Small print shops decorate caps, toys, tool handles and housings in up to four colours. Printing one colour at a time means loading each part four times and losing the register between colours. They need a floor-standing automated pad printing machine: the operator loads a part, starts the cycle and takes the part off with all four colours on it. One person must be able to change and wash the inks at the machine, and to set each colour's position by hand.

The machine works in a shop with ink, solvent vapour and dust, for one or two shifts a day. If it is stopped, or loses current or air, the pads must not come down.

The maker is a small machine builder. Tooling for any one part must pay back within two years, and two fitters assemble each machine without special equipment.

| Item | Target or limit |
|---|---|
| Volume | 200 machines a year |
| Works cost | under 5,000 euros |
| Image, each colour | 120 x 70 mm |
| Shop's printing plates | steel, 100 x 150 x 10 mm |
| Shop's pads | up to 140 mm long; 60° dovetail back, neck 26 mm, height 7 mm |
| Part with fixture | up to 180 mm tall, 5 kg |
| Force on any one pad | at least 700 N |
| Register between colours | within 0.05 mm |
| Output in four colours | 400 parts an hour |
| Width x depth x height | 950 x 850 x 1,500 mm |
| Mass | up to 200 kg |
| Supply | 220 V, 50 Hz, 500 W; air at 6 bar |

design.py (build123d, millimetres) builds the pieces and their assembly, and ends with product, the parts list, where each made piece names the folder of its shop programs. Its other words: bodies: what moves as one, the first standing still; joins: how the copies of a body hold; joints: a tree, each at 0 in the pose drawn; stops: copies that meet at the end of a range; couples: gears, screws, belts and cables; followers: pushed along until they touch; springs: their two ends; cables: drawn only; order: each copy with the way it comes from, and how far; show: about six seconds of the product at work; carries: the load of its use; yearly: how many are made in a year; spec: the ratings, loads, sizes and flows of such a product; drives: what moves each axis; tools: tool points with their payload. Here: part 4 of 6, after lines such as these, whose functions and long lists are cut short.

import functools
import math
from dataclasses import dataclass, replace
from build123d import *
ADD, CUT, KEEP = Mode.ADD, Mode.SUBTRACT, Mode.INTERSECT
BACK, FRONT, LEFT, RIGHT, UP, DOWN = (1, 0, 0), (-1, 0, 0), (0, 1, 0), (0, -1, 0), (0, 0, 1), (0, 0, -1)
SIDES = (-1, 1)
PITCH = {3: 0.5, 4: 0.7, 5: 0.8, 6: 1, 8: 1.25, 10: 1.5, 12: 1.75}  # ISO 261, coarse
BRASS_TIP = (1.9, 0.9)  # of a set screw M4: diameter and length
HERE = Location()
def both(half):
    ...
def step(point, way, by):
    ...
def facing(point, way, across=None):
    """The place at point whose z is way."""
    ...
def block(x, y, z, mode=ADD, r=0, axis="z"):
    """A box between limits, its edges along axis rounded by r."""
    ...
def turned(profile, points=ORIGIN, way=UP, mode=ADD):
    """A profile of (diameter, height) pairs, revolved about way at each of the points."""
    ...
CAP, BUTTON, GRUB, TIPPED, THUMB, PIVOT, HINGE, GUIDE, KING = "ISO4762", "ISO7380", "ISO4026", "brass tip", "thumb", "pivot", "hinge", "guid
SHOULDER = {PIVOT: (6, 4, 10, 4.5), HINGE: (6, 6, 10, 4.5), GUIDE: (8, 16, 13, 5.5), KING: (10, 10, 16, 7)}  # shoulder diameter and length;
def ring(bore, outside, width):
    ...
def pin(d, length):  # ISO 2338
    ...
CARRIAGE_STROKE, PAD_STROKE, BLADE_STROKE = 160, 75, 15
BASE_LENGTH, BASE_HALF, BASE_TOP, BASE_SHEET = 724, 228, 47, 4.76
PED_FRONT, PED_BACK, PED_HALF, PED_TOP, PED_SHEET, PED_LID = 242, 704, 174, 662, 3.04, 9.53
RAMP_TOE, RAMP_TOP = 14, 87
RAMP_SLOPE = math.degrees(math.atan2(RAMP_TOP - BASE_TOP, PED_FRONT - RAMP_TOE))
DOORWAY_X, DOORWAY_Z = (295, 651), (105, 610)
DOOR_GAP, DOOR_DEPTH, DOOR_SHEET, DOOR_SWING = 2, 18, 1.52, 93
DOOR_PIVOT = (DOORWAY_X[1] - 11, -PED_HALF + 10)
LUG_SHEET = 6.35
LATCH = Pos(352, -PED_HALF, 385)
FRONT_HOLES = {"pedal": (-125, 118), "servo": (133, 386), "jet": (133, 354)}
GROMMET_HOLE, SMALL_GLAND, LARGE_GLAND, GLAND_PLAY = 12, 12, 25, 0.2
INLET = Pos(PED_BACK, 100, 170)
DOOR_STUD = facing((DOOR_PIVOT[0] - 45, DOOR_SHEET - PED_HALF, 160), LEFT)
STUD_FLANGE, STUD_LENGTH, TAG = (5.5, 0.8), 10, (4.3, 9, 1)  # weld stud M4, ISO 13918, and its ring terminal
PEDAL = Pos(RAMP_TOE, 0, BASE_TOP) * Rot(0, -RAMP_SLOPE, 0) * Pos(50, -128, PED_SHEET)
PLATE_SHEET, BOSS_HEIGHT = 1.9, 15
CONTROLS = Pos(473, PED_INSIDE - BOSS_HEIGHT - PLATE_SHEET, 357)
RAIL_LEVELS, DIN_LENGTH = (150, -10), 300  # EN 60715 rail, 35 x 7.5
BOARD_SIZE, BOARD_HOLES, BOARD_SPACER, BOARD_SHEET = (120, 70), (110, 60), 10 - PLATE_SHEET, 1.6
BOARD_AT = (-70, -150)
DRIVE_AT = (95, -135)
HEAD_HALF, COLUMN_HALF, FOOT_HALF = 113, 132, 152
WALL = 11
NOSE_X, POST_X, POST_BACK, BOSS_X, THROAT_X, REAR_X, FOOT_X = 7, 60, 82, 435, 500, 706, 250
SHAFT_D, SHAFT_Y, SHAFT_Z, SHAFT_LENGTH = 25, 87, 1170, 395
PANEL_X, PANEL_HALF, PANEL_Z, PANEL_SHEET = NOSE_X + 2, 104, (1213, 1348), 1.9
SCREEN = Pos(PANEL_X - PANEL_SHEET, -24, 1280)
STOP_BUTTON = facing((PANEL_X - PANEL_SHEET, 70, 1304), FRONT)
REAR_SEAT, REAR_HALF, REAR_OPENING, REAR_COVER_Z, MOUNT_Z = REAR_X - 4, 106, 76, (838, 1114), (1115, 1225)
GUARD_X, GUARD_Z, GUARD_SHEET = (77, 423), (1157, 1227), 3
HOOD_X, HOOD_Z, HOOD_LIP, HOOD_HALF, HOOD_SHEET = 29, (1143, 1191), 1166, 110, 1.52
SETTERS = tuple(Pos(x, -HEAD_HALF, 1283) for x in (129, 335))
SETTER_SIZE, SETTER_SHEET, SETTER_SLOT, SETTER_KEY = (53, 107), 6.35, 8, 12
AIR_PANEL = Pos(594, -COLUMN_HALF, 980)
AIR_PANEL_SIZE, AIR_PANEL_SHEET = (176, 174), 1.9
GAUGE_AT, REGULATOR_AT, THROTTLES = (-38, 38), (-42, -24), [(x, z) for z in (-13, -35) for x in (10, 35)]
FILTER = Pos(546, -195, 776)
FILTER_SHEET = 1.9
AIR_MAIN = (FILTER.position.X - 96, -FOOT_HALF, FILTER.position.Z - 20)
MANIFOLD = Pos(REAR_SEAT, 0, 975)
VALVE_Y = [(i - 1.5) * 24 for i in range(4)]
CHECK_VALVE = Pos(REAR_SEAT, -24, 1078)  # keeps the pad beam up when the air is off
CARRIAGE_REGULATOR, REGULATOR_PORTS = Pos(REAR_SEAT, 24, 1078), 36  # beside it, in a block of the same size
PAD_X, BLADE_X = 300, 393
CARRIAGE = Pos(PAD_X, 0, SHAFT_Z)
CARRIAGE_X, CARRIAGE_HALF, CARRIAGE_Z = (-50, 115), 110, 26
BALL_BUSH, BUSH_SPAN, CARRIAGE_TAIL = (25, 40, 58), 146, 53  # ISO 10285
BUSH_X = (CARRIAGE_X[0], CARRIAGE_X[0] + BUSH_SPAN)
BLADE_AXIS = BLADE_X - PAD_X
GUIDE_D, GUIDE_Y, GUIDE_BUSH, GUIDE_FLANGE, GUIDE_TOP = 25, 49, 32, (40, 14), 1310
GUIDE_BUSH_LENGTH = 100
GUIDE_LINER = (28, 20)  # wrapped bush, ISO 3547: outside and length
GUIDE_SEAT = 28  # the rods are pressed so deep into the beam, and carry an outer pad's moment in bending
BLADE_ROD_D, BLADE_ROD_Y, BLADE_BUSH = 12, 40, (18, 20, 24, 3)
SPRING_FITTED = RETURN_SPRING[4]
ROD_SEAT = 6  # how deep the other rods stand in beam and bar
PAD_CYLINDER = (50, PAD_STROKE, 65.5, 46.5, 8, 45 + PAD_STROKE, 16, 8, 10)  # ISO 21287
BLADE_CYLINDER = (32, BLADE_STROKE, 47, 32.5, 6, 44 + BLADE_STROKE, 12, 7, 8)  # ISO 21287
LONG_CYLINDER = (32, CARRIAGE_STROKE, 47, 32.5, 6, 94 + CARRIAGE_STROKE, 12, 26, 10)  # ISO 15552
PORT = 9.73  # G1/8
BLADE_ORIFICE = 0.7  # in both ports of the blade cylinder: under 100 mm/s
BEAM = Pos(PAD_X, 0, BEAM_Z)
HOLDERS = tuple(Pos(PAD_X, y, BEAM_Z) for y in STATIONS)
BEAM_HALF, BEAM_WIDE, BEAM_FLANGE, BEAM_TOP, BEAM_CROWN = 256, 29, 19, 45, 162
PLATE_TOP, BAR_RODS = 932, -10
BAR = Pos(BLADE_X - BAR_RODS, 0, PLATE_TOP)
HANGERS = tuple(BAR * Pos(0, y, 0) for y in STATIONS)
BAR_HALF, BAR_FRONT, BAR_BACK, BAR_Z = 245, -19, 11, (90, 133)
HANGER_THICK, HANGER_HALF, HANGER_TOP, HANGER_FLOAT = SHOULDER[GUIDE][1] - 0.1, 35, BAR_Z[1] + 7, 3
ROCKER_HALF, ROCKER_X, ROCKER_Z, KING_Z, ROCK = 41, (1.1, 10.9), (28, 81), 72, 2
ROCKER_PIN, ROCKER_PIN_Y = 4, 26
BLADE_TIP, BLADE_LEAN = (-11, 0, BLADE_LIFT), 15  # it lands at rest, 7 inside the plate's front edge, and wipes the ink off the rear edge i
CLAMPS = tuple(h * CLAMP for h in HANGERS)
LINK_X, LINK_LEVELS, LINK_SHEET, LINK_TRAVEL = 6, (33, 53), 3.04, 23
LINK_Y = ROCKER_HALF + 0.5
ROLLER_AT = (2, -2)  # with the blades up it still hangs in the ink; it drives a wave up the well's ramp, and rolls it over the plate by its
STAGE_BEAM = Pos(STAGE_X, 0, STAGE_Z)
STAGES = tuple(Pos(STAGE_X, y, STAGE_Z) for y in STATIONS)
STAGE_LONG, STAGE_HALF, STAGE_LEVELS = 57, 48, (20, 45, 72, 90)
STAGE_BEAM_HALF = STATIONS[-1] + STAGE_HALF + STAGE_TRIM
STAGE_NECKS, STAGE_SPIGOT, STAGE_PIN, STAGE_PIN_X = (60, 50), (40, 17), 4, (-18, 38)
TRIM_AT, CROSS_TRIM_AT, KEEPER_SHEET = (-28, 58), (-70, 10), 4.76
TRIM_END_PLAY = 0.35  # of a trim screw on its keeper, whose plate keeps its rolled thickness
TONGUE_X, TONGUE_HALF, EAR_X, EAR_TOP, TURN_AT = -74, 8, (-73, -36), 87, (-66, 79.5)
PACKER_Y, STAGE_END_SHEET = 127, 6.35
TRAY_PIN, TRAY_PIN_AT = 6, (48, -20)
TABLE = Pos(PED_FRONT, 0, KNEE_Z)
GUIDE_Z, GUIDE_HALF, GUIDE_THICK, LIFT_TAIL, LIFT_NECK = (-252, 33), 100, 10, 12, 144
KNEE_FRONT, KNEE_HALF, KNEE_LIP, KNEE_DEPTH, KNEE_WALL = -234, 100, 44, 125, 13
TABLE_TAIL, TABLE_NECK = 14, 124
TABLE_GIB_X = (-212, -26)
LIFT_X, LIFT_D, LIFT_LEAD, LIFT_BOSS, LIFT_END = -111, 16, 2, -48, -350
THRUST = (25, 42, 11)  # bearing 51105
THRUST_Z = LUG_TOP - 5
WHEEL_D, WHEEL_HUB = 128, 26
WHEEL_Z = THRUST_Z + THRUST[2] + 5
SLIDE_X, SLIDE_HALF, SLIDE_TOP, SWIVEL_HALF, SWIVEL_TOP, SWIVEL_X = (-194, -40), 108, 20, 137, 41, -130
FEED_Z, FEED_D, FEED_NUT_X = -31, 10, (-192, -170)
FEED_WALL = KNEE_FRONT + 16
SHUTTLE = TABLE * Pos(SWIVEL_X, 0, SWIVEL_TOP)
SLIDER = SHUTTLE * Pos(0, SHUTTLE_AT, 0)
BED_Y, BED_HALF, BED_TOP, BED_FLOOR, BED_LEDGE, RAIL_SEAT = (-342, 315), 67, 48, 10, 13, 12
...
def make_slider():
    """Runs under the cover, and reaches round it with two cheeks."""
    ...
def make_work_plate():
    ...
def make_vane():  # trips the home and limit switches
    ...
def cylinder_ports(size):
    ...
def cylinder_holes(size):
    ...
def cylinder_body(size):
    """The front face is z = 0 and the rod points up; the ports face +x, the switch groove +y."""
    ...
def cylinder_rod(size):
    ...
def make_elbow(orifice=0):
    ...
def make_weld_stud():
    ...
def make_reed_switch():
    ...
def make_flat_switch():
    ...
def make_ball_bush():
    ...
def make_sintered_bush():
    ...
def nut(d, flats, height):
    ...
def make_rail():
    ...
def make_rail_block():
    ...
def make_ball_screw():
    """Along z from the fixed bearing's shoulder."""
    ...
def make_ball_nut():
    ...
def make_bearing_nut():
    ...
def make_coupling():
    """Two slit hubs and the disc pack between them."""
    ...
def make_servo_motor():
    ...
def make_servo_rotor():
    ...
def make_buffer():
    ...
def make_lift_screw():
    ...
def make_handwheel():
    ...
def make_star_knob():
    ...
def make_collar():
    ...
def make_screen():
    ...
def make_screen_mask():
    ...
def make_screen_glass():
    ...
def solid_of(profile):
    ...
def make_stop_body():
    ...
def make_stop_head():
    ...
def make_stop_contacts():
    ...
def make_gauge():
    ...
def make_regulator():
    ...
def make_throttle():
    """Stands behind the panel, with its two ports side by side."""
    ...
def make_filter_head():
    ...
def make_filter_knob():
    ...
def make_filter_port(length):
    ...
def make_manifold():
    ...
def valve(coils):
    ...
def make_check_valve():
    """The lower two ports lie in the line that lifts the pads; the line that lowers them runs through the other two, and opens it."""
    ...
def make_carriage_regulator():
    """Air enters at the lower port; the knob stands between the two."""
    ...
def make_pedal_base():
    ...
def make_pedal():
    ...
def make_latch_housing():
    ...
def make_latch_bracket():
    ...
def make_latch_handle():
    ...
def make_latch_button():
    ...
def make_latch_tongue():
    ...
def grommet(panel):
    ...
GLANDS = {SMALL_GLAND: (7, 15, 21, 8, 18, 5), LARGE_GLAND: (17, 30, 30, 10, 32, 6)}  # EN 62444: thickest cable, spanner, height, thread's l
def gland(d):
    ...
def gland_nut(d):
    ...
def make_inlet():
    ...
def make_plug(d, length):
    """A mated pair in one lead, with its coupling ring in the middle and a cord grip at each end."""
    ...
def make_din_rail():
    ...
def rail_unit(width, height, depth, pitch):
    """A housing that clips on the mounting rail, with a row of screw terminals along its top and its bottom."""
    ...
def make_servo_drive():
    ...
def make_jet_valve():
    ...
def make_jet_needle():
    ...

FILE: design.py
def make_hose():
    path = Spline(*HOSE_PATH, tangents=(RIGHT, (0.6, 0, 0.8)))
    count = round(path.length / 14)
    with BuildPart() as hose:
        for i in range(count):
            start, end = path @ (i / count), path @ ((i + 1) / count)
            reach = (end - start).length
            turned([(0, 0), (9.6, 0), (10.5, 1.5), (14.5, 0.4 * reach), (15.5, 0.62 * reach), (14, 0.85 * reach), (9, reach + 1.5), (0, reach + 1.5)], [tuple(start)], tuple((end - start).normalized()))
        block((-30, 0), (HOSE_PATH[0][1], 0), (-10, 20), CUT)
        add(make_nozzle(), mode=CUT)
    return hose.part


def make_nozzle():
    with BuildPart() as nozzle:
        turned([(0, -7), (10, -5.5), (15, -1), (15, 7), (11, 11), (6, 34), (3, 34), (3, 20), (0, 20)], [HOSE_PATH[-1]], tuple(Vector(NOZZLE_WAY).normalized()))
    return nozzle.part


# ---------------------------------------------------------------- where the units stand

PAD_CYLINDER_AT = CARRIAGE * facing((0, 0, CARRIAGE_Z), DOWN, BACK)
BLADE_CYLINDER_AT = CARRIAGE * facing((BLADE_AXIS, 0, CARRIAGE_Z), DOWN, FRONT)
LONG_CYLINDER_AT = facing((REAR_SEAT - LONG_CYLINDER[5], 0, SHAFT_Z), FRONT, UP)
CYLINDERS = [(PAD_CYLINDER, PAD_CYLINDER_AT), (BLADE_CYLINDER, BLADE_CYLINDER_AT), (LONG_CYLINDER, LONG_CYLINDER_AT)]


def spot(unit, *point):
    return [round(v, 3) for v in (unit * Pos(*point)).position]


def heading(unit, way):
    return [round(a - b, 3) for a, b in zip(spot(unit, *way), spot(unit, 0, 0, 0))]


ELBOWS = [facing(spot(at, *p), heading(at, BACK), LEFT) for size, at in CYLINDERS for p in cylinder_ports(size)]
REEDS = [at * Pos(0, size[2] / 2 - 6, z) for size, at, z in ((PAD_CYLINDER, PAD_CYLINDER_AT, -92), (LONG_CYLINDER, LONG_CYLINDER_AT, -47), (LONG_CYLINDER, LONG_CYLINDER_AT, -47 - CARRIAGE_STROKE), (BLADE_CYLINDER, BLADE_CYLINDER_AT, -28))]
# the faces that the glands' domes stand on, each with its wall's thickness: inside the pedestal, where the door reaches them, and behind the motor box
SMALL_ENTRIES = [(facing((PED_FRONT + PED_SHEET, *FRONT_HOLES["pedal"]), BACK), PED_SHEET), *[(SHUTTLE * facing((BOX_HALF, y, z), BACK), BOX_SHEET) for y, z in BOX_HOLES]]
LARGE_ENTRY = facing((PED_FRONT + PED_SHEET, *FRONT_HOLES["servo"]), BACK)
MOTOR_AT = SHUTTLE * facing((0, MOTOR_Y, SCREW_Z), LEFT)
FEED_AT = TABLE * facing((KNEE_FRONT + 1.9, 0, FEED_Z), FRONT)
TRIM_SCREWS = [s * facing((-STAGE_LONG + TRIM_END_PLAY / 2, *TRIM_AT), FRONT) for s in STAGES]
CROSS_TRIM_SCREWS = [s * facing((CROSS_TRIM_AT[0], TRIM_END_PLAY / 2 - STAGE_HALF, CROSS_TRIM_AT[1]), RIGHT) for s in STAGES]
STAGE_GIB_AT = [Pos(-STAGE_NECKS[0] / 2, 0, STAGE_LEVELS[0]) * Rot(0, 0, -90), Pos(UPPER_MIDDLE, -STAGE_NECKS[1] / 2, STAGE_LEVELS[1])]
STUDS = [DOOR_STUD, BOX_STUD]
TAGS = [s.units[0] * facing(s.seats[0], s.way) for s in (EARTH_SCREW, FRAME_EARTH_SCREW, BODY_EARTH_SCREW)] + [at * Pos(0, 0, STUD_FLANGE[1]) for at in STUDS]
AXLES = [h * facing((ROLLER_AT[0], 0, ROLLER_AT[1]), LEFT) for h in HANGERS]
# width, height, depth, terminals' pitch; place on the control plate
RAIL_UNITS = {"PLC": ((130, 90, 75, 8), -60, 0), "Power supply": ((40, 90, 100, 8), 35, 0), "Contactor": ((45, 78, 85, 9), 95, 0), "Breaker": ((36, 82, 70, 18), -105, 1), "Terminals": ((124, 50, 46, 6.2), -5, 1)}


def on_air_panel(x, z, back=0):
    return AIR_PANEL * facing((x, back - AIR_PANEL_SHEET, z), RIGHT)


def on_rail(name):
    size, x, level = RAIL_UNITS[name]
    return CONTROLS * Pos(x, 0, RAIL_LEVELS[level]) * rail_unit(*size)


def copies(piece, places):
    return [place * piece for place in places]


if __name__ == "__main__":
    assembly = Compound(children=[
        HERE * make_base(),  # Base-1
        *copies(make_base_end(), [HERE, Pos(BASE_LENGTH - BASE_SHEET, 0, 0)]),  # Base end
        HERE * make_pedestal_shell(),  # Pedestal shell-1
        HERE * make_pedestal_side(),  # Pedestal side-1
        HERE * make_pedestal_top(),  # Pedestal top-1
        TABLE * make_guide_backing(),  # Guide backing-1
        Pos(RAMP_TOE, 0, BASE_TOP) * Rot(0, -RAMP_SLOPE, 0) * make_ramp(),  # Ramp-1
        *copies(make_ramp_cheek(), [Pos(0, y, 0) for y in both(PED_HALF - PED_SHEET / 2)]),  # Ramp cheek
        *copies(make_door_lug(), [Pos(*DOOR_PIVOT, z) for z in (DOORWAY_Z[0] - LUG_SHEET, DOORWAY_Z[1])]),  # Door lug
        HERE * make_door_stop(),  # Door stop-1
        *copies(make_plate_boss(), [CONTROLS * facing((x, PLATE_SHEET, z), LEFT) for x, _, z in CONTROL_SCREWS.seats]),  # Plate boss
        HERE * make_door(),  # Door-1
        Pos(*DOOR_PIVOT, DOORWAY_Z[0]) * ring(6.2, 12, DOOR_GAP),  # Door washer-1
        LATCH * make_latch_housing(),  # Latch housing-1
        LATCH * make_latch_bracket(),  # Latch bracket-1
        LATCH * make_latch_handle(),  # Latch handle-1
        LATCH * make_latch_button(),  # Latch button-1
        LATCH * make_latch_tongue(),  # Latch tongue-1
        facing((PED_FRONT, *FRONT_HOLES["jet"]), FRONT) * grommet(PED_SHEET),  # Grommet-1
        *copies(gland(SMALL_GLAND), [at for at, _ in SMALL_ENTRIES]),  # Small gland
        *copies(gland_nut(SMALL_GLAND), [at * facing((0, 0, -wall), DOWN) for at, wall in SMALL_ENTRIES]),  # Small gland nut
        LARGE_ENTRY * gland(LARGE_GLAND),  # Large gland-1
        LARGE_ENTRY * facing((0, 0, -PED_SHEET), DOWN) * gland_nut(LARGE_GLAND),  # Large gland nut-1

        *SIDE_SCREWS.nuts(PED_SHEET),  # Side panel nut
        *FRAME_EARTH_SCREW.nuts(PED_SHEET),  # Frame earth nut
        INLET * make_inlet(),  # Mains inlet-1
        PEDAL * make_pedal_base(),  # Pedal base-1
        PEDAL * make_pedal(),  # Pedal-1
        CONTROLS * make_control_plate(),  # Control plate-1
        *[n for s in (DIN_SCREWS, DRIVE_SCREWS, EARTH_SCREW) for n in s.nuts(PLATE_SHEET)],  # Control plate nut
        *copies(make_din_rail(), [CONTROLS * Pos(0, 0, z) for z in RAIL_LEVELS]),  # Mounting rail
        on_rail("PLC"),  # PLC-1
        on_rail("Power supply"),  # Power supply-1
        on_rail("Contactor"),  # Contactor-1
        on_rail("Breaker"),  # Breaker-1
        on_rail("Terminals"),  # Terminals-1
        CONTROLS * Pos(DRIVE_AT[0], 0, DRIVE_AT[1]) * make_servo_drive(),  # Servo drive-1
        *copies(ring(3, 4.2, BOARD_SPACER + PLATE_SHEET), [CONTROLS * facing((x, PLATE_SHEET, z), RIGHT) for x, _, z in BOARD_SCREWS.seats]),  # Standoff
        CONTROLS * facing((BOARD_AT[0], -BOARD_SPACER, BOARD_AT[1]), RIGHT) * make_valve_board(),  # Valve board-1
        *copies(ring(*TAG), TAGS),  # Earth tag
        DOOR_STUD * make_weld_stud(),  # Door stud-1
        BOX_STUD * make_weld_stud(),  # Box stud-1
        *copies(nut(4, 7, 3.2), [at * Pos(0, 0, STUD_FLANGE[1] + TAG[2]) for at in STUDS]),  # Stud nut
        HERE * make_body(),  # Body-1
        *copies(ring(10.5, 20, 2), [Pos(p) for p in BODY_BOLTS.seats]),  # Body washer
        HERE * make_front_panel(),  # Front panel-1
        SCREEN * make_screen(),  # Screen-1
        SCREEN * make_screen_mask(),  # Screen mask-1
        SCREEN * make_screen_glass(),  # Screen glass-1
        STOP_BUTTON * make_stop_body(),  # Stop button body-1
        STOP_BUTTON * make_stop_head(),  # Stop button head-1
        STOP_BUTTON * make_stop_contacts(),  # Stop contacts-1
        *copies(ring(22, 29, 6), [STOP_BUTTON * Pos(0, 0, -PANEL_SHEET - 6), on_air_panel(*REGULATOR_AT, AIR_PANEL_SHEET + 6)]),  # Panel nut
        HERE * make_top_cover(),  # Top cover-1
        HERE * make_rear_cover(),  # Rear cover-1
        HERE * make_cylinder_mount(),  # Cylinder mount-1
        *copies(make_guard(), [Pos(0, y, 0) for y in both(HEAD_HALF + GUARD_SHEET / 2)]),  # Guard
        HERE * make_hood(),  # Hood-1
        *copies(make_hood_cheek(), [Pos(0, y, 0) for y in both(HOOD_HALF - HOOD_SHEET / 2)]),  # Hood cheek
        *copies(make_depth_plate(), SETTERS),  # Depth plate
        *copies(make_depth_slider(), SETTERS),  # Depth slider
        *copies(make_depth_knob(), [s * facing((0, -SETTER_SHEET, 0), RIGHT) for s in SETTERS]),  # Depth knob
        *copies(make_flat_switch(), [s * Pos(0, 17, 0) for s in SETTERS]),  # Depth switch
        AIR_PANEL * make_air_panel(),  # Air panel-1
        on_air_panel(*GAUGE_AT) * make_gauge(),  # Blade gauge-1
        on_air_panel(*GAUGE_AT, -9) * solid_of([(0, 0), (43, 0), (43, 0.6), (5, 0.6), (5, 1.6), (0, 1.6)]),  # Blade gauge dial-1
        on_air_panel(*REGULATOR_AT) * make_regulator(),  # Blade regulator-1
        *copies(make_throttle(), [on_air_panel(*p) for p in THROTTLES]),  # Throttle
        *copies(nut(10, 14, 3), [on_air_panel(*p) for p in THROTTLES]),  # Throttle nut
        FILTER * make_filter_bracket(),  # Filter bracket-1
        FILTER * make_filter_head(),  # Filter head-1
        FILTER * make_filter_knob(),  # Filter knob-1
        FILTER * solid_of([(0, -46), (0, -99), (18, -99), (29, -92), (32, -46)]),  # Filter bowl-1
        FILTER * solid_of([(0, -99), (0, -116), (9, -116), (9, -112), (16, -112), (16, -99)]),  # Filter drain-1
        FILTER * facing((0, -20, -20), RIGHT) * solid_of([(0, 0), (14, 0), (14, 6), (38, 6), (42, 9), (42, 31), (35, 31), (35, 29), (0, 29)]),  # Filter gauge-1
        FILTER * facing((0, -49, -20), RIGHT) * solid_of([(0, 0), (35, 0), (35, 0.6), (4, 0.6), (4, 1.6), (0, 1.6)]),  # Filter dial-1
        FILTER * facing((-20, 0, -20), FRONT) * make_filter_port(42),  # Filter outlet-1
        FILTER * facing((20, 0, -20), BACK) * make_filter_port(52),  # Filter inlet-1
        FILTER * Pos(0, 0, FILTER_SHEET) * ring(30, 39, 7),  # Filter nut-1
        facing(AIR_MAIN, RIGHT) * grommet(WALL),  # Air main grommet-1
        MANIFOLD * make_manifold(),  # Manifold-1
        *copies(valve([1]), [MANIFOLD * Pos(0, VALVE_Y[i], 0) for i in (2, 3)]),  # Valve
        MANIFOLD * Pos(0, VALVE_Y[0], 0) * valve(SIDES),  # Carriage valve-1
        MANIFOLD * Pos(0, VALVE_Y[1], 0) * valve([1]),  # Pad valve-1
        CHECK_VALVE * make_check_valve(),  # Check valve-1
        CARRIAGE_REGULATOR * make_carriage_regulator(),  # Carriage regulator-1
        *copies(make_carriage_shaft(), [facing((POST_X, y, SHAFT_Z), BACK) for y in both(SHAFT_Y)]),  # Carriage shaft
        LONG_CYLINDER_AT * cylinder_body(LONG_CYLINDER),  # Carriage cylinder-1
        LONG_CYLINDER_AT * cylinder_rod(LONG_CYLINDER),  # Carriage piston-1
        CARRIAGE * facing((CARRIAGE_X[1], 0, 0), BACK) * nut(10, 16, 5),  # Piston nut-1
        CARRIAGE * make_carriage(),  # Carriage-1
        *copies(make_ball_bush(), [CARRIAGE * facing((x, y, 0), BACK) for x, y in grid((BUSH_X[0], BUSH_X[1] - BALL_BUSH[2]), both(SHAFT_Y))]),  # Ball bush
        *copies(ring(6.4, 18, 1.6), [CARRIAGE * facing(p, s.way) for s in BUSH_SCREWS for p in s.seats]),  # Bush washer
        *copies(make_bush_spacer(), [CARRIAGE * facing((CARRIAGE_X[0] + BALL_BUSH[2], y, 0), BACK) for y in both(SHAFT_Y)]),  # Bush spacer
        *copies(make_guide_bush(), [CARRIAGE * Pos(0, y, -CARRIAGE_Z) for y in both(GUIDE_Y)]),  # Guide bush
        *copies(ring(GUIDE_D + 0.04, GUIDE_LINER[0] + 0.05, GUIDE_LINER[1]), [CARRIAGE * Pos(0, y, z - CARRIAGE_Z - GUIDE_FLANGE[1]) for z, y in grid((0, GUIDE_BUSH_LENGTH - GUIDE_LINER[1]), both(GUIDE_Y))]),  # Guide liner
        *copies(make_sintered_bush(), [CARRIAGE * facing((BLADE_AXIS, y, s * CARRIAGE_Z), (0, 0, s)) for s, y in grid(SIDES, both(BLADE_ROD_Y))]),  # Blade bush
        PAD_CYLINDER_AT * cylinder_body(PAD_CYLINDER),  # Pad cylinder-1
        PAD_CYLINDER_AT * cylinder_rod(PAD_CYLINDER),  # Pad piston-1
        BLADE_CYLINDER_AT * cylinder_body(BLADE_CYLINDER),  # Blade cylinder-1
        BLADE_CYLINDER_AT * cylinder_rod(BLADE_CYLINDER),  # Blade piston-1
        *copies(make_elbow(), ELBOWS[:2] + ELBOWS[4:]),  # Elbow
        *copies(make_elbow(BLADE_ORIFICE), ELBOWS[2:4]),  # Blade elbow
        *copies(make_reed_switch(), REEDS),  # Reed switch
        BEAM * make_pad_beam(),  # Pad beam-1
        BEAM * Pos(0, 0, BEAM_TOP - ROD_SEAT) * make_pad_push_rod(),  # Pad push rod-1
        *copies(make_pad_guide_rod(), [BEAM * Pos(0, y, BEAM_TOP - GUIDE_SEAT) for y in both(GUIDE_Y)]),  # Pad guide rod
        Pos(PAD_X, -GUIDE_Y, GUIDE_TOP) * make_flag(),  # Flag-1
        *copies(make_holder_saddle(), HOLDERS),  # Holder saddle
        *copies(make_holder_slide(), HOLDERS),  # Holder slide
        *copies(make_holder_stem(), HOLDERS),  # Holder stem
        *copies(make_pad_shoe(), HOLDERS),  # Pad shoe
        BAR * make_blade_bar(),  # Blade bar-1
        BAR * Pos(BAR_RODS, 0, BAR_Z[1] - ROD_SEAT) * make_blade_push_rod(),  # Blade push rod-1
        *copies(make_blade_guide_rod(), [BAR * Pos(BAR_RODS, y, BAR_Z[1] - ROD_SEAT) for y in both(BLADE_ROD_Y)]),  # Blade guide rod
        *copies(make_return_spring(), [Pos(BLADE_X, y, SPRING_TOP - SPRING_FITTED) for y in both(BLADE_ROD_Y)]),  # Return spring
        *copies(ring(6.4, 18, 1.6), [Pos(BLADE_X, y, SPRING_TOP) for y in both(BLADE_ROD_Y)]),  # Spring washer
        *copies(make_hanger(), HANGERS),  # Hanger
        *copies(make_hanger_spring(), [h * Pos(BLADE_TIP[0], 0, HANGER_TOP) for h in HANGERS]),  # Hanger spring
        *copies(make_rocker(), HANGERS),  # Rocker
        *copies(make_blade_clamp(), CLAMPS),  # Blade clamp
        *copies(make_blade(), CLAMPS),  # Blade
        *copies(make_blade_jaw(), CLAMPS),  # Blade jaw
        *copies(pin(ROCKER_PIN, 16), [h * facing((BAR_BACK - 4, ROCKER_PIN_Y, KING_Z), BACK) for h in HANGERS]),  # Rocker stop pin
        *copies(make_roller_link(), [h * Pos(0, y, 0) for h in HANGERS for y in both(LINK_Y + LINK_SHEET / 2)]),  # Roller link
        *copies(make_roller_axle(), AXLES),  # Roller axle
        *copies(make_ink_roller(), AXLES),  # Ink roller
        *copies(make_stage_packer(), [STAGE_BEAM * Pos(0, y, 0) for y in both(PACKER_Y)]),  # Stage packer
        STAGE_BEAM * make_stage_beam(),  # Stage beam-1
        *copies(make_stage_end(), [STAGE_BEAM * Pos(0, y, 0) for y in both(STAGE_BEAM_HALF + STAGE_END_SHEET / 2)]),  # Stage end
        *copies(make_cross_slide(), STAGES),  # Cross slide
        *copies(pin(STAGE_PIN, 28), [s * Pos(STAGE_PIN_X[0], 0, STAGE_LEVELS[0] + 3) for s in STAGES]),  # Cross stop pin
        *copies(make_length_slide(), STAGES),  # Length slide
        *copies(make_stage_gib(), [s * at for at in STAGE_GIB_AT for s in STAGES]),  # Stage gib
        *copies(pin(STAGE_PIN, 30), [s * Pos(STAGE_PIN_X[1], 0, STAGE_LEVELS[1] + 3) for s in STAGES]),  # Length stop pin
        *copies(make_trim_keeper(), STAGES),  # Trim keeper
        *copies(make_cross_keeper(), STAGES),  # Cross keeper
        *copies(make_trim_nut(), STAGES),  # Trim nut
        *copies(make_trim_screw(), TRIM_SCREWS + CROSS_TRIM_SCREWS),  # Trim screw
        *copies(make_swivel_top(), STAGES),  # Swivel top
        *copies(make_ink_tray(), STAGES),  # Ink tray
        *copies(pin(TRAY_PIN, 16), [s * Pos(*TRAY_PIN_AT, STAGE_LEVELS[3] - 12) for s in STAGES]),  # Tray pin
        *copies(make_swivel_spring(), [s * facing((TURN_AT[0], TONGUE_HALF, TURN_AT[1]), LEFT) for s in STAGES]),  # Swivel spring
        *copies(make_etched_plate(), STAGES),  # Etched plate
        TABLE * make_lift_guide(),  # Lift guide-1
        TABLE * make_lift_lug(),  # Lift lug-1
        TABLE * Pos(LIFT_X, 0, THRUST_Z) * ring(THRUST[0] + 1, THRUST[1], 3.5),  # Thrust bearing seat-1
        TABLE * Pos(LIFT_X, 0, THRUST_Z + 3.5) * solid_of([(28, 0), (40, 0), (40, 4), (THRUST[1] - 0.2, 4), (THRUST[1] - 0.2, 7.5), (THRUST[0], 7.5), (THRUST[0], 4), (28, 4)]),  # Thrust bearing race-1
        TABLE * Pos(LIFT_X, 0, THRUST_Z + THRUST[2]) * make_lift_nut(),  # Lift nut-1
        TABLE * Pos(LIFT_X, 0, WHEEL_Z) * make_handwheel(),  # Handwheel-1
        TABLE * Pos(LIFT_X, 0, LIFT_BOSS) * make_lift_screw(),  # Lift screw-1
        TABLE * make_knee(),  # Knee-1
        TABLE * Pos(-GUIDE_THICK, -LIFT_NECK / 2, sum(LIFT_GIB_Z) / 2) * Rot(0, -90, 0) * make_lift_gib(),  # Lift gib-1
        TABLE * Pos(sum(TABLE_GIB_X) / 2, -TABLE_NECK / 2, 0) * Rot(0, 180, 0) * make_table_gib(),  # Table gib-1
        *copies(nut(6, 10, 3), [TABLE * facing((x, GIB_NUT_Y, z), RIGHT) for x, _, z in TABLE_GIBS.seats]),  # Gib nut
        TABLE * make_table_slide(),  # Table slide-1
        TABLE * make_feed_nut(),  # Feed nut-1
        FEED_AT * make_feed_screw(),  # Feed screw-1
        TABLE * facing((FEED_WALL, 0, FEED_Z), BACK, UP) * make_collar(),  # Feed collar-1
        FEED_AT * Pos(0, 0, 4) * make_star_knob(),  # Star knob-1
        FEED_AT * facing((0, -10, 12), LEFT) * pin(3, 20),  # Knob pin-1
        TABLE * Pos(SWIVEL_X, 0, 0) * pin(10, 40),  # Swivel pin-1
        TABLE * make_swivel_plate(),  # Swivel plate-1
        *copies(ring(8.4, 16, 1.6), [TABLE * Pos(x, y, SWIVEL_TOP) for x, y, _ in SWIVEL_SCREWS.seats]),  # Swivel washer
        SHUTTLE * make_shuttle_bed(),  # Shuttle bed-1
        *copies(make_rail(), [SHUTTLE * Pos(x, 0, RAIL_SEAT) for x in both(RAIL_X)]),  # Rail
        *copies(make_rail_block(), [SLIDER * Pos(x, y, RAIL_SEAT) for x, y in BLOCKS]),  # Rail block
        SLIDER * make_slider(),  # Slider-1
        SCREW_AT * make_ball_screw(),  # Ball screw-1
        SLIDER * facing((0, SLIDER_HALF, SCREW_Z), LEFT) * make_ball_nut(),  # Ball nut-1
        SHUTTLE * make_bearing_block(),  # Bearing block-1
        *copies(pin(*MOTOR_DOWEL), [SHUTTLE * facing((x, 12 - SCREW_HALF - BLOCK_THICK, z), RIGHT) for x, z in MOTOR_DOWELS]),  # Motor dowel
        *copies(ring(12, 17.1, 8), [SCREW_AT * Pos(0, 0, z) for z in (-16, -8)]),  # Fixed bearing inner
        *copies(ring(17.2, 28, 8), [SCREW_AT * Pos(0, 0, z) for z in (-16, -8)]),  # Fixed bearing outer
        SHUTTLE * make_bearing_cap(),  # Bearing cap-1
        SCREW_AT * facing((0, 0, -16), DOWN) * make_bearing_nut(),  # Bearing nut-1
        SCREW_AT * Pos(0, 0, 2 * SCREW_HALF) * ring(10, 15.1, 8),  # Floating bearing inner-1
        SCREW_AT * Pos(0, 0, 2 * SCREW_HALF) * ring(15.2, 26, 8),  # Floating bearing outer-1
        COUPLING_AT * make_coupling(),  # Coupling-1
        SHUTTLE * make_motor_end(),  # Motor end-1
        SHUTTLE * make_far_end(),  # Far end-1
        *copies(make_buffer(), [SHUTTLE * facing((x, s * SCREW_HALF, z), (0, -s, 0)) for s in SIDES for x, z in BUFFERS]),  # Buffer
        SHUTTLE * make_motor_spacer(),  # Motor spacer-1
        MOTOR_AT * make_servo_motor(),  # Servo motor-1
        MOTOR_AT * make_servo_rotor(),  # Servo rotor-1
        SHUTTLE * make_motor_box(),  # Motor box-1
        SHUTTLE * make_motor_box_floor(),  # Motor box floor-1
        facing(PLUG_ENDS[0], PLUG_WAY) * make_plug(*SIGNAL_PLUG),  # Shuttle plug-1
        facing(MOTOR_PLUG_AT, PLUG_WAY) * make_plug(*MOTOR_PLUG),  # Motor plug-1
        SHUTTLE * make_shuttle_cover(),  # Shuttle cover-1
        *copies(make_flat_switch(), [SHUTTLE * Pos(BED_HALF, y, 42) * Rot(90, 0, 0) * Rot(0, 0, -90) for y in SWITCH_Y]),  # Limit switch
        SLIDER * make_vane(),  # Vane-1
        SLIDER * make_work_plate(),  # Work plate-1
        JET * make_jet_valve(),  # Jet valve-1
        JET * Pos(-14, 0, 9.5) * make_jet_needle(),  # Jet needle-1
        JET * facing((-14, -16, 4), RIGHT) * solid_of([(0, 0), (17, 0), (17, 8), (13, 10), (13, 14), (0, 14)]),  # Hose connector-1
        JET * make_hose(),  # Jointed hose-1
        JET * make_nozzle(),  # Nozzle-1
        *DOOR_PINS[0].copies(),  # Lower door pin
        *DOOR_PINS[1].copies(),  # Upper door pin
        *INLET_SCREWS.copies(),  # Inlet screw
        *CONTROL_SCREWS.copies(),  # Control plate screw
        *DIN_SCREWS.copies(),  # Mounting rail screw
        *DRIVE_SCREWS.copies(),  # Drive screw
        *BOARD_SCREWS.copies(),  # Board screw
        *EARTH_SCREW.copies(),  # Earth screw
        *FRAME_EARTH_SCREW.copies(),  # Frame earth screw
        *BODY_EARTH_SCREW.copies(),  # Body earth screw
        *SIDE_SCREWS.copies(),  # Side panel screw
        *BODY_BOLTS.copies(),  # Body bolt
        *PANEL_SCREWS.copies(),  # Panel screw
        *SCREEN_SCREWS.copies(),  # Screen screw
        *LID_SCREWS.copies(),  # Top cover screw
        *REAR_SCREWS.copies(),  # Rear cover screw
        *MOUNT_SCREWS.copies(),  # Mount screw
        *LONG_CYLINDER_SCREWS.copies(),  # Carriage cylinder screw
        *GUARD_SCREWS[0].copies(),  # Right guard screw
        *GUARD_SCREWS[1].copies(),  # Left guard screw
        *HOOD_SCREWS.copies(),  # Hood screw
        *SHAFT_LOCKS.copies(),  # Shaft set screw
        *SETTER_SCREWS.copies(),  # Depth plate screw
        *SETTER_STOPS.copies(),  # Depth stop screw
        *SETTER_SWITCH_SCREWS.copies(),  # Depth switch screw
        *AIR_PANEL_SCREWS.copies(),  # Air panel screw
        *FILTER_SCREWS.copies(),  # Filter bracket screw
        *MANIFOLD_SCREWS.copies(),  # Manifold screw
        *CHECK_SCREWS.copies(),  # Check valve screw
        *REGULATOR_SCREWS.copies(),  # Carriage regulator screw
        *VALVE_SCREWS.copies(),  # Valve screw
        *BUSH_SCREWS[0].copies(),  # Front bush screw
        *BUSH_SCREWS[1].copies(),  # Rear bush screw
        *PAD_CYLINDER_SCREWS.copies(),  # Pad cylinder screw
        *BLADE_CYLINDER_SCREWS.copies(),  # Blade cylinder screw
        *BEAM_SCREWS.copies(),  # Beam screw
        *GUIDE_ROD_SCREWS.copies(),  # Guide rod screw
        *FLAG_SCREW.copies(),  # Flag screw
        *SADDLE_LOCKS.copies(),  # Saddle set screw
        *CROSS_LOCKS.copies(),  # Holder set screw
        *SHOE_LOCKS.copies(),  # Shoe set screw
        *PAD_LOCKS.copies(),  # Pad set screw
        *BAR_SCREWS.copies(),  # Bar screw
        *SPRING_SCREWS.copies(),  # Spring screw
        *HANGER_SCREWS.copies(),  # Hanger screw
        *PRESSURE_SCREWS.copies(),  # Hanger thumb screw
        *KING_PINS.copies(),  # Rocker pivot

        *CLAMP_SCREWS.copies(),  # Clamp screw
        *JAW_SCREWS.copies(),  # Jaw screw
        *LINK_PINS[0].copies(),  # Right link pivot
        *LINK_PINS[1].copies(),  # Left link pivot
        *AXLE_SCREWS[0].copies(),  # Right axle screw
        *AXLE_SCREWS[1].copies(),  # Left axle screw
        *STAGE_BOLTS.copies(),  # Stage beam screw
        *STAGE_END_SCREWS[0].copies(),  # Right stage end screw
        *STAGE_END_SCREWS[1].copies(),  # Left stage end screw
        *STAGE_LOCKS.copies(),  # Stage lock screw
        *CROSS_GIBS.copies(),  # Cross gib screw
        *STAGE_GIBS.copies(),  # Stage gib screw
        *TURN_LOCKS.copies(),  # Swivel lock screw
        *TURN_SCREWS.copies(),  # Swivel screw
        *COUNTER_SCREWS.copies(),  # Counter screw
        *KEEPER_SCREWS.copies(),  # Keeper screw
        *CROSS_KEEPER_SCREWS.copies(),  # Cross keeper screw
        *TRIM_NUT_SCREWS.copies(),  # Trim nut screw
        *TRAY_SCREWS.copies(),  # Tray screw
        *CLICHE_LOCKS.copies(),  # Plate set screw
        *GUIDE_LOW_SCREWS.copies(),  # Lower guide screw
        *GUIDE_TOP_SCREWS.copies(),  # Upper guide screw
        *LIFT_STOP.copies(),  # Lift stop screw
        *LUG_SCREWS.copies(),  # Lug screw
        *LIFT_LOCKS.copies(),  # Lift lock screw
        *TABLE_LOCKS.copies(),  # Table lock screw
        *TABLE_GIBS.copies(),  # Table gib screw
        *FEED_NUT_SCREWS.copies(),  # Feed nut screw
        *COLLAR_LOCK.copies(),  # Collar set screw
        *WHEEL_LOCK.copies(),  # Handwheel set screw
        *SWIVEL_SCREWS.copies(),  # Swivel clamp screw
        *BED_SCREWS.copies(),  # Bed screw
        *END_SCREWS[0].copies(),  # Motor end screw
        *END_SCREWS[1].copies(),  # Far end screw
        *RAIL_SCREWS.copies(),  # Rail screw
        *BLOCK_SCREWS.copies(),  # Slider screw
        *NUT_SCREWS.copies(),  # Ball nut screw
        *BEARING_BLOCK_SCREWS.copies(),  # Bearing block screw
        *BEARING_CAP_SCREWS.copies(),  # Bearing cap screw
        *COUPLING_SCREWS[0].copies(),  # Inner coupling screw
        *COUPLING_SCREWS[1].copies(),  # Outer coupling screw
        *MOTOR_SCREWS.copies(),  # Motor screw
        *BOX_SCREWS.copies(),  # Motor box screw
        *COVER_SCREWS.copies(),  # Cover screw
        *WORK_SCREWS.copies(),  # Work plate screw
        *LIMIT_SCREWS.copies(),  # Limit switch screw
        *VANE_SCREWS.copies(),  # Vane screw
        *JET_SCREWS.copies(),  # Jet valve screw
        *LATCH_SCREW.copies(),  # Latch screw
        *TONGUE_SCREW.copies(),  # Tongue screw
    ])


# ---------------------------------------------------------------- the product

SCREW_SETS = [
    *DOOR_PINS, INLET_SCREWS, CONTROL_SCREWS, DIN_SCREWS, DRIVE_SCREWS, BOARD_SCREWS, EARTH_SCREW, FRAME_EARTH_SCREW, BODY_EARTH_SCREW, SIDE_SCREWS, BODY_BOLTS, PANEL_SCREWS, SCREEN_SCREWS, LID_SCREWS,
    REAR_SCREWS, MOUNT_SCREWS, LONG_CYLINDER_SCREWS, *GUARD_SCREWS, HOOD_SCREWS, SHAFT_LOCKS, SETTER_SCREWS, SETTER_STOPS, SETTER_SWITCH_SCREWS, AIR_PANEL_SCREWS, FILTER_SCREWS,
    MANIFOLD_SCREWS, CHECK_SCREWS, REGULATOR_SCREWS, VALVE_SCREWS, *BUSH_SCREWS, PAD_CYLINDER_SCREWS, BLADE_CYLINDER_SCREWS, BEAM_SCREWS, GUIDE_ROD_SCREWS, FLAG_SCREW, SADDLE_LOCKS, CROSS_LOCKS, SHOE_LOCKS, PAD_LOCKS, BAR_SCREWS,
    SPRING_SCREWS, HANGER_SCREWS, PRESSURE_SCREWS, KING_PINS, CLAMP_SCREWS, JAW_SCREWS, *LINK_PINS, *AXLE_SCREWS, STAGE_BOLTS, *STAGE_END_SCREWS, STAGE_LOCKS, CROSS_GIBS, STAGE_GIBS, TURN_LOCKS,
    TURN_SCREWS, COUNTER_SCREWS, KEEPER_SCREWS, CROSS_KEEPER_SCREWS, TRIM_NUT_SCREWS,
    TRAY_SCREWS, CLICHE_LOCKS, GUIDE_LOW_SCREWS, GUIDE_TOP_SCREWS, LIFT_STOP, LUG_SCREWS, LIFT_LOCKS, TABLE_LOCKS, TABLE_GIBS, FEED_NUT_SCREWS, COLLAR_LOCK, WHEEL_LOCK,
    SWIVEL_SCREWS, BED_SCREWS, *END_SCREWS, RAIL_SCREWS, BLOCK_SCREWS, NUT_SCREWS, BEARING_BLOCK_SCREWS, BEARING_CAP_SCREWS, *COUPLING_SCREWS, MOTOR_SCREWS, BOX_SCREWS, COVER_SCREWS,
    WORK_SCREWS, LIMIT_SCREWS, VANE_SCREWS, JET_SCREWS, LATCH_SCREW, TONGUE_SCREW,
]

GREY, BLUE, BRIGHT, BLACK = "#c9c9c4 paint", "#3a55a8 paint", "anodised aluminium", "black plastic"
STEEL, ALU, STAINLESS, SHAFTING = "mild steel S235", "aluminium 6061-T6", "stainless steel 304", "hardened shaft steel"
PROFILE, FREE_CUTTING = "aluminium 6063-T6", "free-cutting steel 11SMnPb30"


def made(material, finish, *names):
    return {n: {"folder": n.lower().replace(" ", "_"), "material": material, "finish": finish} for n in names}


def bought(name, finish, grams, material="steel", threads=()):
    return {"bought": name, "finish": finish, "grams": grams, "material": material, **({"threads": list(threads)} if threads else {})}


def thread(male, d, start, way, length, pitch=None):
    return {"male": male, "d": d, "pitch": pitch or PITCH[d], "from": list(start), "to": list(step(start, way, length))}


def screw_entry(s):
    if s.kind == THUMB:
        return bought(f"knurled thumb screw M{s.d} x {s.length}, DIN 464", "black plastic" if s is STAGE_LOCKS else "nickel", 2 * s.d, threads=[thread(True, s.d, (0, 0, 0), DOWN, s.length)])
    if s.kind in SHOULDER:
        pin_d, reach = SHOULDER[s.kind][:2]
        return bought(f"shoulder screw {pin_d} x {reach}, M{s.d} x {s.length - reach}", "nickel", {KING: 21, GUIDE: 13}.get(s.kind, 4), threads=[thread(True, s.d, (0, 0, -reach), DOWN, s.length - reach)])
    if s.kind == TIPPED:
        return bought(f"brass-tipped stainless grub screw M{s.d} x {s.length}", "stainless steel", 0.6, threads=[thread(True, s.d, (0, 0, 0), DOWN, s.length - BRASS_TIP[1])])
    return {"bought": f"{s.kind} M{s.d}x{s.length}", "finish": "stainless steel"}


def cylinder_entries(name, piston, size, kind, grams):
    title = f"{kind} air cylinder {size[0]} x {size[1]}, magnetic piston, {round(0.6 * math.pi * size[0] ** 2 / 4)} N at 6 bar"
    holes = [thread(False, size[4], p, way, 15) for p, way in cylinder_holes(size)] + [thread(False, PORT, p, FRONT, 7, 0.907) for p in cylinder_ports(size)]
    end = thread(True, size[8], (0, 0, size[7]), UP, 22, 1.25) if size is LONG_CYLINDER else thread(False, size[8], (0, 0, size[7]), DOWN, 1.7 * size[8])
    return {name: bought(title, BRIGHT, grams[0], "aluminium", holes), piston: bought(title, "chrome", grams[1], threads=[end])}


LATCH_UNIT = "flush lever latch 28 x 90 with push button"
SCREEN_UNIT = "touch screen 4.3 inch, 24 V 5 W"
STOP_UNIT = "emergency stop button 22 mm, 30 mm head, twist release, with clip-on block of 2 NC contacts, 240 V 3 A"
FILTER_UNIT = "filter regulator G1/4 with gauge 0 to 1 MPa and push-in fittings"
RAIL_UNIT = f"profile rail miniature 15, {RAIL_LENGTH} long, with two carriages"
SCREW_UNIT = f"ball screw and nut {SCREW_D} x {SCREW_LEAD}, thread {2 * SCREW_HALF} long, 10.8 kN"
MOTOR_UNIT = "AC servo motor 400 W, 1.27 N m, 3000 rpm, 60 mm flange, 17-bit encoder"
HOSE_UNIT = "jointed coolant hose 1/4 inch with needle valve and round nozzle"
THRUST_UNIT = "axial ball bearing 25 x 42 x 11, ISO 104, 18 kN"
PEDAL_UNIT = "foot switch, momentary, 10 A 250 V, 66 x 128"
FIXED_BEARING = "angular contact ball bearing 7001, 12 x 28 x 8, one of a pair matched back to back, light preload"
GAUGE_UNIT = "panel pressure gauge 42, 0 to 0.4 MPa, with clamp"

PIECES = {
    **made(STEEL, GREY, "Base", "Base end", "Pedestal shell", "Pedestal side", "Pedestal top", "Guide backing", "Ramp", "Ramp cheek", "Door lug", "Door stop", "Plate boss", "Top cover", "Rear cover", "Cylinder mount", "Stage packer"),
    **made("steel DC01", BLUE, "Door", "Air panel"),
    **made("galvanised steel DX51D", "zinc steel", "Control plate"),
    **made("FR4", "green plastic", "Valve board"),
    **made("aluminium A356", GREY, "Body"),
    **made("aluminium A356", "aluminium", "Ink tray"),
    **made("cast iron", "#b4b4ae paint", "Knee"),
    **made(STAINLESS, "stainless steel", "Front panel", "Hood", "Hood cheek", "Motor box", "Motor box floor", "Filter bracket", "Roller link", "Trim keeper", "Cross keeper"),
    **made("acrylic", BLACK, "Guard"),
    **made(ALU, "#1b1b1d paint", "Depth plate"),
    **made(ALU, BRIGHT, "Depth slider", "Depth knob", "Carriage", "Holder saddle", "Holder slide", "Pad shoe", "Blade bar", "Hanger", "Rocker", "Blade clamp", "Stage beam", "Stage end", "Cross slide", "Length slide", "Swivel top",
           "Table slide", "Swivel plate", "Slider", "Bearing block", "Motor end", "Far end", "Motor spacer"),
    **made(ALU, "aluminium", "Bush spacer"),
    **made(PROFILE, BRIGHT, "Pad beam", "Shuttle bed", "Shuttle cover", "Work plate"),
    **made(SHAFTING, "chrome", "Carriage shaft", "Pad guide rod", "Blade guide rod"),
    **made(FREE_CUTTING, "nickel", "Pad push rod", "Blade push rod", "Holder stem", "Roller axle", "Trim screw", "Feed screw"),
    **made(STEEL, "zinc steel", "Flag", "Blade jaw", "Bearing cap", "Vane"),
    **made(STEEL, "nickel", "Lift guide", "Lift lug"),
    **made("phosphor bronze", "bronze", "Lift nut"),
    **made("brass C360", "brass", "Feed nut", "Trim nut", "Guide bush", "Stage gib", "Lift gib", "Table gib"),
    **made("spring steel", "steel", "Blade", "Return spring", "Hanger spring", "Swivel spring"),
    **made("tool steel O1", "ground steel", "Etched plate"),
    **made("acetal (POM)", BLACK, "Ink roller"),
    **{s.name: screw_entry(s) for s in SCREW_SETS},
    **cylinder_entries("Carriage cylinder", "Carriage piston", LONG_CYLINDER, "cushioned ISO 15552", (700, 255)),
    **cylinder_entries("Pad cylinder", "Pad piston", PAD_CYLINDER, "compact", (760, 180)),
    **cylinder_entries("Blade cylinder", "Blade piston", BLADE_CYLINDER, "compact", (235, 60)),
    "Door washer": bought("nylon washer 6.2 x 12 x 2", "white plastic", 0.3, "PA6"),
    "Latch housing": bought(LATCH_UNIT, "chrome", 130, "zinc", [thread(False, 4, (0, 17, -48), RIGHT, 10)]),
    "Latch bracket": bought("fixing bracket of the flush latch", "zinc steel", 14),
    "Latch handle": bought(LATCH_UNIT, "chrome", 30, "zinc", [thread(False, 4, step(TONGUE_SCREW.seats[0], RIGHT, 0.5), RIGHT, 12.5)]),
    "Latch button": bought(LATCH_UNIT, "red plastic", 1, "ABS"),
    "Latch tongue": bought("cam tongue 58, square drive 7", "zinc steel", 25),
    "Grommet": bought("rubber grommet 12 x 8, 3 mm panel", "black rubber", 1, "rubber"),
    **{f"{size} gland": bought(f"cable gland M{d} x 1.5, cable to {GLANDS[d][0]} mm, nylon", BLACK, d - 6, "PA6", [thread(True, d, (0, 0, 0), DOWN, GLANDS[d][3], 1.5)]) for size, d in (("Small", SMALL_GLAND), ("Large", LARGE_GLAND))},
    **{f"{size} gland nut": bought(f"lock nut M{d} x 1.5, nylon", BLACK, d // 8, "PA6", [thread(False, d, (0, 0, 0), UP, GLANDS[d][5], 1.5)]) for size, d in (("Small", SMALL_GLAND), ("Large", LARGE_GLAND))},
    "Side panel nut": {"bought": "CLINCH M5"},
    "Frame earth nut": {"bought": "CLINCH M4"},
    "Control plate nut": {"bought": "CLINCH M4"},
    **{name: bought(f"weld stud M4 x {STUD_LENGTH}, ISO 13918 PT, {kind}", finish, 1, threads=[thread(True, 4, (0, 0, 1.5), UP, STUD_LENGTH - 1.5)])
       for name, kind, finish in (("Door stud", "copper-plated steel", "copper"), ("Box stud", "stainless steel A2", "stainless steel"))},
    "Stud nut": {"bought": "ISO4032 M4"},
    "Gib nut": {"bought": "ISO4035 M6"},
    "Air main grommet": bought("rubber grommet 12 x 8, 11 mm wall", "black rubber", 1, "rubber"),
    "Mains inlet": bought("IEC C14 inlet 250 V 10 A with two-pole switch, fuse 6.3 A and filter", BLACK, 60, "PA6"),
    "Pedal base": bought(PEDAL_UNIT, "#8cc4b8 plastic", 110, "ABS"),
    "Pedal": bought(PEDAL_UNIT, "#a5d8cd plastic", 40, "ABS"),
    "Mounting rail": bought(f"DIN rail 35 x 7.5, {DIN_LENGTH} long", "zinc steel", 100),
    "PLC": bought("PLC 24 V 6 W, 16 inputs, 16 transistor outputs with pulse output, DIN rail clip", "#55595e plastic", 450, "PC"),
    "Power supply": bought("power supply 230 V to 24 V 2.5 A 60 W, DIN rail clip", "#3f6fb5 plastic", 330, "PC"),
    "Contactor": bought("contactor 9 A, three poles and one auxiliary contact, coil 24 V DC 3 W with diode, DIN rail clip", "#d8d8d2 plastic", 360, "PA6"),
    "Breaker": bought("circuit breaker 230 V, two poles, C6, DIN rail clip", "white plastic", 220, "PA6"),
    "Terminals": bought("terminal blocks 2.5 mm2, 20 ways, with plug-in bridges, DIN rail clip", "grey plastic", 170, "PA6"),
    "Servo drive": bought("servo drive 230 V 400 W, 2.8 A, 8.4 A peak", "#2c2e31 plastic", 900, "aluminium"),
    "Standoff": {"bought": "STANDOFF M3x10"},
    "Earth tag": bought("ring terminal M4", "tin", 0.5, "copper"),
    "Body washer": {"bought": "ISO7089 M10"},
    "Swivel washer": {"bought": "ISO7089 M8"},
    **{name: bought("large washer 6.4 x 18 x 1.6, ISO 7093", "zinc steel", 3) for name in ("Spring washer", "Bush washer")},
    "Screen": bought(SCREEN_UNIT, "#35363c plastic", 260, "ABS", [thread(False, 3, (0, y, z), FRONT, 5) for _, y, z in SCREEN_SCREWS.seats]),
    "Screen mask": bought(SCREEN_UNIT, "white plastic", 3, "PET"),
    "Screen glass": bought(SCREEN_UNIT, "#8794a0 plastic", 20, "glass"),
    "Stop button body": bought(STOP_UNIT, BLACK, 14, "PA6", [thread(True, 22, (0, 0, 0), DOWN, 14, 1.5)]),
    "Stop button head": bought(STOP_UNIT, "red plastic", 9, "PA6"),
    "Stop contacts": bought(STOP_UNIT, "grey plastic", 28, "PA6"),
    "Panel nut": bought("fixing ring M22 x 1.5", "grey plastic", 4, "PA6", [thread(False, 22, (0, 0, 0), UP, 6, 1.5)]),
    "Depth switch": bought("flat inductive proximity switch 24 V, 5 mm", "#e0a020 plastic", 12, "PBT"),
    "Limit switch": bought("flat inductive proximity switch 24 V, 5 mm, side sensing", "#e0a020 plastic", 12, "PBT"),
    "Reed switch": bought("cylinder reed switch 24 V with groove clamp", BLACK, 5, "PA6"),
    "Blade gauge": bought(GAUGE_UNIT, "chrome", 70),
    "Blade gauge dial": bought(GAUGE_UNIT, "white plastic", 3, "aluminium"),
    "Blade regulator": bought("panel pressure regulator 0.5 to 4 bar with reverse check valve, M22 neck", BLACK, 90, "PA6", [thread(True, 22, (0, 0, 0), DOWN, 12, 1.5)]),
    "Throttle": bought("panel one-way throttle for 6 mm tube, M10 neck", "blackened steel", 22, "brass", [thread(True, 10, (0, 0, -1), UP, 7, 1)]),
    "Throttle nut": bought("fixing nut M10 x 1, 14 across flats", "nickel", 2, "brass", [thread(False, 10, (0, 0, 0), UP, 3, 1)]),
    "Filter head": bought(FILTER_UNIT, "aluminium", 150, "aluminium", [thread(True, 30, (0, 0, 0), UP, 9, 1.5)]),
    "Filter knob": bought(FILTER_UNIT, "#3aaecb plastic", 15, "acetal"),
    "Filter bowl": bought(FILTER_UNIT, "#e6e8e8 plastic", 30, "PC"),
    "Filter drain": bought(FILTER_UNIT, "#6cc9de plastic", 3, "acetal"),
    "Filter gauge": bought(FILTER_UNIT, "black paint", 55),
    "Filter dial": bought(FILTER_UNIT, "white plastic", 3, "aluminium"),
    "Filter outlet": bought(FILTER_UNIT, BLACK, 18, "PBT"),
    "Filter inlet": bought(FILTER_UNIT, "#3aaecb plastic", 22, "PBT"),
    "Filter nut": bought("fixing ring M30 x 1.5", "#3aaecb plastic", 4, "acetal", [thread(False, 30, (0, 0, 0), UP, 7, 1.5)]),
    "Manifold": bought("valve manifold, 4 stations, with silencers", "aluminium", 330, "aluminium", [thread(False, 4, (0, y, z), FRONT, 12) for _, y, z in MANIFOLD_SCREWS.seats] + [thread(False, 3, (-25, y, z), BACK, 10) for _, y, z in VALVE_SCREWS.seats]),
    "Valve": bought("manifold solenoid valve 5/2, spring return, 24 V DC 3 W", "#45474b plastic", 120, "aluminium"),
    "Pad valve": bought("manifold solenoid valve 5/2, spring return, 24 V DC 3 W", "#45474b plastic", 120, "aluminium"),
    "Carriage valve": bought("manifold solenoid valve 5/3, pressure middle, 24 V DC 3 W", "#45474b plastic", 180, "aluminium"),
    "Check valve": bought("pilot-operated check valve, 1 to 10 bar, 400 l/min, with manual release, for 6 mm tube", "aluminium", 110, "aluminium", [thread(False, 4, (0, y, z), FRONT, 9) for _, y, z in CHECK_SCREWS.seats]),
    "Carriage regulator": bought("pressure regulator 0.5 to 7 bar, relieving, with reverse check valve, 300 l/min, for 6 mm tube", "aluminium", 120, "aluminium", [thread(False, 4, (0, y, z), FRONT, 9) for _, y, z in REGULATOR_SCREWS.seats]),
    "Elbow": bought("push-in elbow G1/8 for 6 mm tube", BLACK, 10, "PBT", [thread(True, PORT, (0, 0, 0), DOWN, 6, 0.907)]),
    "Blade elbow": bought(f"push-in elbow G1/8 for 6 mm tube, with fixed orifice {BLADE_ORIFICE}", BLACK, 11, "PBT", [thread(True, PORT, (0, 0, 0), DOWN, 6, 0.907)]),
    "Piston nut": {"bought": "ISO4035 M10x1.25"},
    "Ball bush": bought("linear ball bush 25 x 40 x 58, ISO 10285, self-aligning, sealed and greased, 3950 N, 2180 N static", "ground steel", 120, "bearing steel"),
    "Guide liner": bought("wrapped composite bush 25 x 28 x 20, ISO 3547, PTFE lined, dry running", "tin", 19),
    "Blade bush": bought("flanged sintered bush 12 x 18 x 20, flange 24 x 3", "bronze", 22, "sintered bronze"),
    "Rocker stop pin": {"bought": "ISO2338 4x16"},
    "Tray pin": {"bought": "ISO2338 6x16"},
    "Motor dowel": {"bought": "ISO2338 5x40"},
    "Cross stop pin": {"bought": "ISO2338 4x28"},
    "Length stop pin": {"bought": "ISO2338 4x30"},
    "Knob pin": {"bought": "ISO2338 3x20"},
    "Swivel pin": {"bought": "ISO2338 10x40"},
    "Thrust bearing seat": bought(THRUST_UNIT, "ground steel", 22, "bearing steel"),
    "Thrust bearing race": bought(THRUST_UNIT, "ground steel", 36, "bearing steel"),
    "Handwheel": bought("spoked handwheel 128, bore 26, DIN 950", "chrome", 620, "cast iron", [thread(False, 5, (-WHEEL_HUB / 2, 0, 5), FRONT, 6)]),
    "Lift screw": bought(f"threaded spindle M16, rolled, yellow zinc plated, {LIFT_BOSS - LIFT_END + 18} long, one end M12", "#b8ad86 paint", 400,
                         threads=[thread(True, LIFT_D, (0, 0, 0), DOWN, LIFT_BOSS - LIFT_END, LIFT_LEAD), thread(True, 12, (0, 0, 0), UP, 18)]),
    "Feed collar": bought("set collar 10 x 20 x 11, DIN 705", "zinc steel", 19, threads=[thread(False, 5, (5, 0, 5.5), BACK, 5)]),
    "Star knob": bought("star knob 50, M10 bush, cross-drilled", BLACK, 42, "PA6", [thread(False, 10, (0, 0, 0), UP, 18)]),
    "Rail": bought(RAIL_UNIT, "ground steel", 640, "bearing steel"),
    "Rail block": bought(RAIL_UNIT, "ground steel", 59, "bearing steel", [thread(False, 3, (x, y, 16), DOWN, 4.5) for x, y in grid(both(12.5), both(10))]),
    "Ball screw": bought(SCREW_UNIT, "ground steel", 950, threads=[thread(True, 12, (0, 0, -22), DOWN, 14, 1)]),
    "Ball nut": bought(SCREW_UNIT, "ground steel", 220),
    "Fixed bearing inner": bought(FIXED_BEARING, "ground steel", 7, "bearing steel"),
    "Fixed bearing outer": bought(FIXED_BEARING, "ground steel", 14, "bearing steel"),
    "Floating bearing inner": {"bought": "BEARING 6000"},
    "Floating bearing outer": {"bought": "BEARING 6000"},
    "Bearing nut": bought("bearing lock nut M12 x 1 with collar", "blackened steel", 18, threads=[thread(False, 12, (0, 0, 7), UP, 8, 1)]),
    "Coupling": bought("disc coupling 30 x 34, clamping hubs, bores 10 and 14", "aluminium", 48, "aluminium",
                       [thread(False, 3, step(s.seats[0], s.way, s.grip), s.way, 8) for s in [screws.on(COUPLING_AT) for screws in COUPLING_SCREWS]]),
    "Shuttle plug": bought("circular signal connector, keyed, 12 poles, 60 V, with cord grips, plug and socket", BLACK, 70, "PA6"),
    "Motor plug": bought("motor power connector, keyed and latched, 3 poles and leading earth, 250 V 9 A, with cord grips, plug and socket", "#eadfc4 plastic", 25, "PA6"),
    "Buffer": bought("rubber buffer 15 x 20, stud M4", "black rubber", 7, "rubber", [thread(True, 4, (0, 0, 0), DOWN, 10)]),
    "Servo motor": bought(MOTOR_UNIT, "black paint", 950, "aluminium"),
    "Servo rotor": bought(MOTOR_UNIT, "steel", 300),
    "Jet valve": bought(HOSE_UNIT, "black paint", 45, "aluminium"),
    "Jet needle": bought(HOSE_UNIT, "nickel", 15, "brass"),
    "Hose connector": bought(HOSE_UNIT, "#f2743c plastic", 3, "acetal"),
    "Jointed hose": bought(HOSE_UNIT, "#3434a8 plastic", 28, "acetal"),
    "Nozzle": bought(HOSE_UNIT, "#f2743c plastic", 3, "acetal"),
}
